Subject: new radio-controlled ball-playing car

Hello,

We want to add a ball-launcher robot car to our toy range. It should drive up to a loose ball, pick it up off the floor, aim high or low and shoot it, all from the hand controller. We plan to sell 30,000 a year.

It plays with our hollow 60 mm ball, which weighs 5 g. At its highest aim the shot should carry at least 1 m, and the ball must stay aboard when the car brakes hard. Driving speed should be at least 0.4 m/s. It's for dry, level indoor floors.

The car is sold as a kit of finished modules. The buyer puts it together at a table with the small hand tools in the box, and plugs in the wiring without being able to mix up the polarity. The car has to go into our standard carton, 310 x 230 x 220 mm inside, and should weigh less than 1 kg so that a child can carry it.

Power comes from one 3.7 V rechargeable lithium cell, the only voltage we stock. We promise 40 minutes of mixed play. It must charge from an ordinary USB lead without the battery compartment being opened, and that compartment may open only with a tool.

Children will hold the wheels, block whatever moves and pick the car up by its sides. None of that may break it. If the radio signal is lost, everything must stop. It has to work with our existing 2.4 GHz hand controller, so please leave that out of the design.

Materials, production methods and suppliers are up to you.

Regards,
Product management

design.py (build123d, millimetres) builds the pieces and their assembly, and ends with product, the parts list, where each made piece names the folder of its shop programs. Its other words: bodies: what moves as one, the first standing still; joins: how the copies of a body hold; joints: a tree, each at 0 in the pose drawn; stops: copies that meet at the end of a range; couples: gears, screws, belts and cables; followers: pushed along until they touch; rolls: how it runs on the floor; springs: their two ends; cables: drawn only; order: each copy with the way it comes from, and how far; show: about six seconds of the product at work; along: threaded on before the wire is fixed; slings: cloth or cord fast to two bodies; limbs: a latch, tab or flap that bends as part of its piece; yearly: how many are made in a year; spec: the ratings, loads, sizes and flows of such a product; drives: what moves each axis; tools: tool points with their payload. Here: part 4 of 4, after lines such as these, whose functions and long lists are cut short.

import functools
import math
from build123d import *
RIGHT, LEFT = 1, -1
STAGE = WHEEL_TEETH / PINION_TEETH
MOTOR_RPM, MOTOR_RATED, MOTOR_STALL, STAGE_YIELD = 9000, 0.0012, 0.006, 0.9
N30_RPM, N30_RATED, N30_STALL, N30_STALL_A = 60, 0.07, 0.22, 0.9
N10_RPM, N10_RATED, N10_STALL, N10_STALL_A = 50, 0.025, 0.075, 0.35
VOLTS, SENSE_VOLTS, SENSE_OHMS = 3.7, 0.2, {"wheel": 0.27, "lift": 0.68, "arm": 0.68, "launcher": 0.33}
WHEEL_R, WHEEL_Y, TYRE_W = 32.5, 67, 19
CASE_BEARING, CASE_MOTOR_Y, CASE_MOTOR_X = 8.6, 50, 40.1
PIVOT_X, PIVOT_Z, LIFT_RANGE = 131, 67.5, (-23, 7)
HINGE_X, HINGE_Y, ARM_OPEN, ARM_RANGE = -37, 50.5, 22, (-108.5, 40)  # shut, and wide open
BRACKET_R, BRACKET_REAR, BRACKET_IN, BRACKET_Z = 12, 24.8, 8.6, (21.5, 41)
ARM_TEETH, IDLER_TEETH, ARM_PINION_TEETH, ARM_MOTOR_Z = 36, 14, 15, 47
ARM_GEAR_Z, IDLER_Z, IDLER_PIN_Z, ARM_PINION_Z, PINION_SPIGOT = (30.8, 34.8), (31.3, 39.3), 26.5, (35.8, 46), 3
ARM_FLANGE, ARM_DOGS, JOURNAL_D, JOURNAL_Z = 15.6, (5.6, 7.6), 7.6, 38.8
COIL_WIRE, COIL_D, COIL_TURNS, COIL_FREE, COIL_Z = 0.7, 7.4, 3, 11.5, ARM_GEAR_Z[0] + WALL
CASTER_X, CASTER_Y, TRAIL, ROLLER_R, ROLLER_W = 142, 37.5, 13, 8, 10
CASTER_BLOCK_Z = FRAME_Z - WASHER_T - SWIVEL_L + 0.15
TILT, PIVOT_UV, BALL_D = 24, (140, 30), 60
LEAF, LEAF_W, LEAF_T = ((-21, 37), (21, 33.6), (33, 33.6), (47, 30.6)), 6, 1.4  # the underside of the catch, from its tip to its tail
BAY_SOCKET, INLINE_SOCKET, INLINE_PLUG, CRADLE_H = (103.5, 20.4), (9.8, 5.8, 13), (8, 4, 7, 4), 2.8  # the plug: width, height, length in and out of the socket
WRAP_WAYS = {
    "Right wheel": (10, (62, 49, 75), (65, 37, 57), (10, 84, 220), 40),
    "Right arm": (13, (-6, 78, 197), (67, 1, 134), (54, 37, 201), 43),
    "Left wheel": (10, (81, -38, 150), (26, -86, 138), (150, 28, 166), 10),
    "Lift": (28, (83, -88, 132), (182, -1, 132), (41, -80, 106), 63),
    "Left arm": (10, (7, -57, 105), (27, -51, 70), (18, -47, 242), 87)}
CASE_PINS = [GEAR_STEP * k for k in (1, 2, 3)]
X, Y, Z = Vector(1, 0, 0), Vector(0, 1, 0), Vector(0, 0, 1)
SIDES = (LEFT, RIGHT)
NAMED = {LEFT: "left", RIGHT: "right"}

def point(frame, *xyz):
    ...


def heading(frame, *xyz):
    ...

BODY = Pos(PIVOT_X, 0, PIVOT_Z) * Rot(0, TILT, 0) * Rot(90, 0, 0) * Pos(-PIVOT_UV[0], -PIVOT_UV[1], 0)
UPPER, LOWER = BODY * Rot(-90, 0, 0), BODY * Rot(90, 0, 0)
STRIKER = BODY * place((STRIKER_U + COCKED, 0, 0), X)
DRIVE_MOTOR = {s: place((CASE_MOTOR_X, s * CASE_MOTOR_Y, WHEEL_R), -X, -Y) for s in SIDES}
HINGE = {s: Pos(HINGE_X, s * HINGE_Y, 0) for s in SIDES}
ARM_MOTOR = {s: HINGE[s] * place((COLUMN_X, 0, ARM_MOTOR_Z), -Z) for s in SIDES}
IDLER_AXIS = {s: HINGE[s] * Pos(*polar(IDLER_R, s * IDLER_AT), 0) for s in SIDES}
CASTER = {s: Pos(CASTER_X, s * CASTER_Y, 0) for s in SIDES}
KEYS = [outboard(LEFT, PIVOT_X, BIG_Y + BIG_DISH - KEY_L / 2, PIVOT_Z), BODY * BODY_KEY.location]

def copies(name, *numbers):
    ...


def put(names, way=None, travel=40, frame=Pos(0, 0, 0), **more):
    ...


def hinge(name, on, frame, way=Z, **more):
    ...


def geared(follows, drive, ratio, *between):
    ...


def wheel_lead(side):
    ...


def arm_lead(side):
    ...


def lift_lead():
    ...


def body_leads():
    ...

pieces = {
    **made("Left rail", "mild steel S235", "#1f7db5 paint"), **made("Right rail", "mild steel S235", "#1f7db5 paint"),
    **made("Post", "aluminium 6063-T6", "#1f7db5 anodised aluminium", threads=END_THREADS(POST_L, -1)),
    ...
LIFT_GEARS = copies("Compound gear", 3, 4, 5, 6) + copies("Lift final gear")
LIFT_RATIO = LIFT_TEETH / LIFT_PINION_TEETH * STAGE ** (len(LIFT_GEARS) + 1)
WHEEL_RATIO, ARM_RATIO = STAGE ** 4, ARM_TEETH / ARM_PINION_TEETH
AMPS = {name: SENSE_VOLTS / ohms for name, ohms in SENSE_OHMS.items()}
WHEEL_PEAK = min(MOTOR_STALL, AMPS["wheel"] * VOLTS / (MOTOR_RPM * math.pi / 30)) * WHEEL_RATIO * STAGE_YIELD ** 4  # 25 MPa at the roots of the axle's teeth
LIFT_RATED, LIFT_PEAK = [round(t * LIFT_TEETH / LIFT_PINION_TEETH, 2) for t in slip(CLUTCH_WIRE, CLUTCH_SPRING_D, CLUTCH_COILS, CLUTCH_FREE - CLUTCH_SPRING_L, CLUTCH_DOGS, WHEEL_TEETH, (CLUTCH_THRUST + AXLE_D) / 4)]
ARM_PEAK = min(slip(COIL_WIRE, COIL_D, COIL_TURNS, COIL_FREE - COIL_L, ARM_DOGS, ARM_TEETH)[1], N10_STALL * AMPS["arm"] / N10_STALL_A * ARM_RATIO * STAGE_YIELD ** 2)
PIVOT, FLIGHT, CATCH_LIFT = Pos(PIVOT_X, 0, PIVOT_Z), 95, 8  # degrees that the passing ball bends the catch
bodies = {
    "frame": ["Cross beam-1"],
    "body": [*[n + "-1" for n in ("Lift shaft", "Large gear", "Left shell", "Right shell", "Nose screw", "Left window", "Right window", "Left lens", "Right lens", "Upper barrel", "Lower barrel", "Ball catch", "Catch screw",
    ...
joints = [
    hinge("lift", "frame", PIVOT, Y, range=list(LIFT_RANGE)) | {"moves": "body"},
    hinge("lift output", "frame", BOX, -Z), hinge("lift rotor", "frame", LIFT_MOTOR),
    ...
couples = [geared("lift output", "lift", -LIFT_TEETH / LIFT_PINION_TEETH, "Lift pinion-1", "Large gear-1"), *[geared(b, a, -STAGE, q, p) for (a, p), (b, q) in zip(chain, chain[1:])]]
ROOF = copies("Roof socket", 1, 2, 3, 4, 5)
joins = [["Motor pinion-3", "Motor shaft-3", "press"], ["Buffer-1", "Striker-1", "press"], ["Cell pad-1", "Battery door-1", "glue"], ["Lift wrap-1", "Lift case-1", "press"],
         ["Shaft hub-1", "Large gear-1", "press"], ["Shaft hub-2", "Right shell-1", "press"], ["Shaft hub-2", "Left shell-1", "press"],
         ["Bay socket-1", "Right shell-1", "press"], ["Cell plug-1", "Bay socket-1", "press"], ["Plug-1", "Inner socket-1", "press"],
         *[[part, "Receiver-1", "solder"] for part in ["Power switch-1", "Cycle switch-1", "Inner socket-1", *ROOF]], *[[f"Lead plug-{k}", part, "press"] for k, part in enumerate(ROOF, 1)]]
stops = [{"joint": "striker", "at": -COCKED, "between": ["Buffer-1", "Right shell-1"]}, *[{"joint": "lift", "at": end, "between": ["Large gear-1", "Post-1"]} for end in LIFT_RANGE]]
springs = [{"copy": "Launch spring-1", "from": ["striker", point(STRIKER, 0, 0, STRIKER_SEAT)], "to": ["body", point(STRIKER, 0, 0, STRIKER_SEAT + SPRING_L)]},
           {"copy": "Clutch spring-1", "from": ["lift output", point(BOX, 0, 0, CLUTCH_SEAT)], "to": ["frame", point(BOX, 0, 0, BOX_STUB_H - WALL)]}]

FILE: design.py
drives = [{"joint": "lift", "by": ["Motor-3", "Motor shaft-3"], "rated": LIFT_RATED, "peak": LIFT_PEAK, "speed": round(6 * MOTOR_RPM / LIFT_RATIO), "brake": False},
          {"joint": "cam", "by": ["Launcher motor-1", "Launcher shaft-1"], "rated": N30_RATED, "peak": round(N30_STALL * AMPS["launcher"] / N30_STALL_A, 2), "speed": 6 * N30_RPM, "brake": False}]
order = [put("Cross beam")]

for n, s in enumerate(SIDES, 1):
    side, Side, out = NAMED[s], NAMED[s].title(), Y * s
    blade = "Tongue-1" if s == LEFT else "Fork-1"
    fast, slow = f"Compound gear-{n}", f"Final gear-{n}"
    gear_pins = copies("Drive pin", 3 * n - 2, 3 * n - 1, 3 * n)
    one = lambda name: f"{name}-{n}"
    two = lambda name: copies(name, 2 * n - 1, 2 * n)
    bodies |= {f"{side} wheel": [one(k) for k in ("Wheel axle", "Hub", "Tyre", "Wheel screw")], f"{side} gear 2": [slow], f"{side} gear 1": [fast], f"{side} crown": [one("Crown gear")],
               f"{side} rotor": [one("Motor shaft"), one("Motor pinion")], f"{side} arm": [blade, one("Arm spindle"), one("Arm gear"), one("Arm spring"), one("Arm screw")],
               f"{side} idler": [one("Idler")], f"{side} pinion": [one("Arm motor shaft"), one("Arm pinion")],
               f"{side} caster": [one("Caster fork"), one("Caster pin")], f"{side} roller": [one("Caster roller")]}
    joints += [hinge(f"{side} {name}", "frame", Pos(x, s * CASE_MOTOR_Y, WHEEL_R), Y) for name, x in zip(("wheel", "gear 2", "gear 1", "crown"), [0, *CASE_PINS])]
    joints += [hinge(f"{side} rotor", "frame", DRIVE_MOTOR[s], -Z), hinge(f"{side} arm", "frame", HINGE[s] * Pos(0, 0, BRACKET_Z[1]), Z * -s, range=list(ARM_RANGE)),
               hinge(f"{side} idler", "frame", IDLER_AXIS[s] * Pos(0, 0, IDLER_Z[0]), Z * -s), hinge(f"{side} pinion", "frame", ARM_MOTOR[s], Z * s),
               hinge(f"{side} caster", "frame", CASTER[s] * Pos(0, 0, CASTER_BLOCK_Z)), hinge(f"{side} roller", f"{side} caster", CASTER[s] * Pos(TRAIL, 0, ROLLER_R), Y)]
    couples += [geared(f"{side} gear 2", f"{side} wheel", -STAGE, slow, one("Wheel axle")), geared(f"{side} gear 1", f"{side} gear 2", -STAGE, fast, slow),
                geared(f"{side} crown", f"{side} gear 1", -STAGE, one("Crown gear"), fast), geared(f"{side} rotor", f"{side} crown", s * STAGE, one("Motor pinion"), one("Crown gear")),
                geared(f"{side} idler", f"{side} arm", -ARM_TEETH / IDLER_TEETH, one("Idler"), one("Arm gear")), geared(f"{side} pinion", f"{side} idler", -IDLER_TEETH / ARM_PINION_TEETH, one("Arm pinion"), one("Idler"))]
    joins += [[one("Motor pinion"), one("Motor shaft"), "press"], [one("Tyre"), one("Hub"), "press"], [one("Caster pin"), one("Caster fork"), "press"], [one("Push rivet"), f"{Side} drive base-1", "snap"],
              [one("Idler pin"), f"{Side} bracket lid-1", "press"], [f"{Side} window-1", f"{Side} shell-1", "glue"], [f"{Side} lens-1", f"{Side} shell-1", "glue"],
              [f"{Side} wheel wrap-1", f"{Side} drive lid-1", "press"], [f"{Side} arm wrap-1", f"{Side} pod-1", "press"]]
    stops += [{"joint": f"{side} arm", "at": end, "between": [one("Arm spindle"), f"{Side} bracket lid-1"]} for end in ARM_RANGE]
    springs += [{"copy": one("Arm spring"), "from": [f"{side} arm", point(HINGE[s], 0, 0, COIL_Z)], "to": [f"{side} arm", point(HINGE[s], 0, 0, JOURNAL_Z)]}]
    drives += [{"joint": f"{side} wheel", "by": [one("Motor"), one("Motor shaft")], "rated": round(MOTOR_RATED * WHEEL_RATIO * STAGE_YIELD ** 4, 3), "peak": round(WHEEL_PEAK, 3),
                "speed": round(6 * MOTOR_RPM / WHEEL_RATIO), "brake": False},
               {"joint": f"{side} arm", "by": [one("Arm motor"), one("Arm motor shaft")], "rated": round(N10_RATED * ARM_RATIO * STAGE_YIELD ** 2, 3), "peak": round(ARM_PEAK, 3),
                "speed": round(6 * N10_RPM / ARM_RATIO), "brake": False}]
    order += [
        {"group": f"{side} caster", "steps": [put(one("Caster fork")), put(one("Caster roller"), X, 25), put(one("Caster pin"), Y, 20)]},
        put(one("Swivel washer"), -Z), put(f"@{side} caster", -Z), put(one("Swivel screw"), -Z),
        {"group": f"{side} motor", "steps": [put([one("Motor"), one("Motor shaft")]), put(one("Motor pinion"), -X, 15)]},
        *[{"group": f"{side} train {k}", "steps": [put(pin), put(wheel, out, 25)]} for k, (pin, wheel) in enumerate(zip(gear_pins, (slow, fast, one("Crown gear"))), 1)],
        {"group": f"{side} gearing", "steps": [put(one("Wheel axle")), *[put(f"@{side} train {k}", -out, 25) for k in (1, 2, 3)], put(f"@{side} motor", out, 25)]},
        {"group": f"{side} drive", "steps": [put(f"{Side} drive base"), put(f"@{side} gearing", Z, 25), put(f"{Side} drive lid", Z), put(two("Drive screw"), Z)]},
        {"group": f"{side} pod", "steps": [put(f"{Side} pod"), put([one("Arm motor"), one("Arm motor shaft")], -Z), put(one("Arm pinion"), -Z, 15)]},
        {"group": f"{side} lid", "steps": [put(f"{Side} bracket lid"), put(one("Idler pin"), Z), put(one("Arm spindle"), Z), put(one("Arm gear"), Z), put(one("Idler"), Z), put(one("Arm spring"), Z)]},
        {"group": f"{side} arm", "steps": [put(f"{Side} bracket"), put(f"@{side} pod", Z), put(one("Pod screw"), -Z), put(f"@{side} lid", -Z), put(one("Lid screw"), -Z), put(blade, Z), put(one("Arm screw"), Z)]},
        {"group": f"{side} wheel", "steps": [put(one("Hub")), put(one("Tyre"), -out)]},
        {"group": f"{side} side", "steps": [put(f"{Side} rail"), put(f"@{side} drive", -out), put(two("Foot screw"), -Z), put(one("Push rivet"), -Z), put(f"@{side} arm", -out), put(two("Bracket screw"), out),
                                            put(f"@{side} wheel", out), put(one("Wheel screw"), out)]},
        {"group": f"{side} post", "steps": [put(one("Post")), put(one("Post cap"), Z), put(two("Cap screw"), Z)]}]

order += [
    {"group": "lift motor", "steps": [put(["Motor-3", "Motor shaft-3"]), put("Motor pinion-3", Y, 15)]},
    {"group": "lift drive", "steps": [put("Lift plate"), put(copies("Lift pin", 1, 2, 3), -Y), put("Lift output", -Y, 50), put("Clutch gear", -Y), *[put(name, -Y) for name in LIFT_GEARS[::-1]], put("Clutch spring", -Y, 15),
                                      put("Lift case", -Y), put(copies("Plate screw", 1, 2), Y), put("@lift motor", -Y), put("Motor cover", -Y), put(copies("Cover screw", 1, 2), -Y)]},
    put("@left side", -Y), put("@left post", -Y), put(copies("Frame screw", 1, 2), -Y), put("@lift drive", -Y), put(copies("Mount screw", 1, 2), Y), put("Lift pinion", Y), put("Pinion screw", Y),
    put("@right side", Y), put("@right post", Y), put(copies("Frame screw", 3, 4), Y),
    {"group": "barrel", "steps": [put("Upper barrel"), put("Ball catch", Z, 20, UPPER), put("Catch screw", Z, 20, UPPER), put("Lower barrel", Z, 40, LOWER), put(copies("Barrel screw", 1, 2, 3, 4), Z, 40, LOWER)]},
    {"group": "striker", "steps": [put("Striker"), put("Buffer", -Z, 50, STRIKER), put("Launch spring", Z, 45, STRIKER)]},
    {"group": "receiver", "steps": [put("Receiver"), put([*ROOF, "Inner socket"], -Y), put(["Power switch", "Switch lever"], -Y), put(["Cycle switch", "Cycle lever"], -Y)]},
    {"group": "left shell", "steps": [put("Left shell"), put(["Left window", "Left lens"], -Y)]},
    {"group": "door", "steps": [put("Battery door"), put("Cell pad", -Y, 10)]},
    *[{"group": f"hub {k}", "steps": [put(f"Shaft hub-{k}"), put(f"Set screw-{k + 2}", Y, 10, where)]} for k, where in enumerate(KEYS, 1)],
    {"group": "body", "steps": [put("Right shell"), put(["Right window", "Right lens", "Bay socket"], Y), put(["@striker", "@barrel"], -Y, 80), put(["Launcher motor", "Launcher shaft"], -Y), put("Cam", -Y), put("@receiver", -Y),
                                put(copies("Board screw", 1, 2, 3), -Y), put("Plug", -Y), put("@hub 2", -Y), put("@left shell", -Y, 60), put(copies("Shell screw", 1, 2, 3, 4), Y), put("Nose screw", -Y, 50),
                                put("Cell plug", X, INLINE_PLUG[2] + 0.5, BODY), put("Cell", Y), put("@door", Y), put(copies("Door screw", 1, 2), Y)]},
    {"group": "large gear", "steps": [put("Large gear"), put("@hub 1", Y, 15)]},
    put("@large gear", Y), put("@body", Z, 120), put("Lift shaft", Y, 170), put("Shaft bush-1", -Y), put("Shaft bush-2", Y), put("Collar-1", -Y), put("Collar-2", Y),
    put(copies("Set screw", 1, 2), Z), put(copies("Lead plug", 1, 2, 3, 4, 5), Y, 20, BODY),
    *[put(n + " wrap", in_place="wound") for n in WRAP_WAYS], put("Ball", -X, FLIGHT, BODY)]

# Supply: one rail, the cell's 3.7 V, 0.5 A on average and 3 A with all six bridges at their limits, through the in-line plug (3 A), a resettable fuse (2 A) and a MOSFET that the power switch works;
# a 3.3 V regulator on it gives 50 mA for the STM8L051 controller, which runs down to 1.8 V, and the XN297L radio, down to 2.2 V.
# Charging: 5 V from the USB Type-C port in the tail, through a TP4056 at 0.28 A, which watches the cell's thermistor; the door stays shut.
# Three DRV8833 dual bridges, good for 1.5 A each from 2.7 V, chop at the limit of their sense resistors:
# first: launcher motor, 0.61 A, inner socket; right wheel motor, 0.74 A, roof socket 1, through its wheel wrap;
# second: right arm motor, 0.29 A, roof socket 2, through its arm wrap; left wheel motor, 0.74 A, roof socket 3, through its wheel wrap;
# third: lift motor, 0.29 A, roof socket 4, through the lift wrap; left arm motor, 0.29 A, roof socket 5, through its arm wrap.
# Cycle switch: on the board, an input of the controller with its pull-up.
# There is no stop button, brake, encoder or limit switch; the drivers short the motors when the signal is lost. Lift and arms slip their clutches at the stops; a held wheel stays at its current limit.
# Hot-melt holds the wires to each case and pod, and isn't drawn
cables = [*wheel_lead(LEFT), *wheel_lead(RIGHT), *arm_lead(LEFT), *arm_lead(RIGHT), *lift_lead(), *body_leads()]
arms = lambda angle: {"left arm": angle, "right arm": angle}

product = {
    "name": "RC ball-launcher robot car", "yearly": 30000,
    "pieces": pieces, "bodies": bodies, "joins": joins, "joints": joints, "stops": stops, "couples": couples, "springs": springs, "drives": drives,
    "followers": [{"joint": "striker", "between": ["Striker-1", "Cam-1"], "toward": -1}, {"joint": "cycle", "between": ["Cycle lever-1", "Striker-1"], "toward": -1}],
    "limbs": [{"name": "catch", "of": "Ball catch-1", "box": [[LEAF[0][0] - 1, -LEAF_W, BALL_D / 3], [LEAF[1][0], LEAF_W, LEAF[0][1] + 2 * LEAF_T]],
               "at": point(UPPER, LEAF[1][0], 0, LEAF[1][1] + LEAF_T / 2), "axis": heading(UPPER, *Y), "range": [0, CATCH_LIFT]}],
    "slings": [[n + " wrap-1", "frame", "body"] for n in WRAP_WAYS],
    "rolls": {"along": [-1, 0, 0], "wheels": [["left wheel", "Tyre-1"], ["right wheel", "Tyre-2"], ["left roller", "Caster roller-1"], ["right roller", "Caster roller-2"]]},
    "tools": [{"on": "Lower barrel-1", "at": point(BODY, 0, 0, 0), "payload_kg": 0.005}],
    "cables": cables, "order": order,
    "show": [{"move": {"cam": 30, "catch": CATCH_LIFT}, "seconds": 0.2, "steady": True}, {"move": {"cam": 60, "ball": FLIGHT}, "seconds": 0.2, "steady": True},
             {"move": {"cam": 360, "catch": 0, "lift": LIFT_RANGE[0], "roll": 120, **arms(ARM_RANGE[1])}, "seconds": 1.6}, {"move": {"roll": 170, "ball": 45, "catch": CATCH_LIFT, **arms(-40)}, "seconds": 0.8},
             {"move": {"ball": 0, **arms(ARM_RANGE[0])}, "seconds": 0.8}, {"move": {"catch": 0, **arms(0)}, "seconds": 0.9}, {"move": {"lift": LIFT_RANGE[1]}, "seconds": 1.9}],
    "spec": {"size": [275, 215, 165], "grams": 816, "volts": VOLTS, "run_hours": 0.67}}
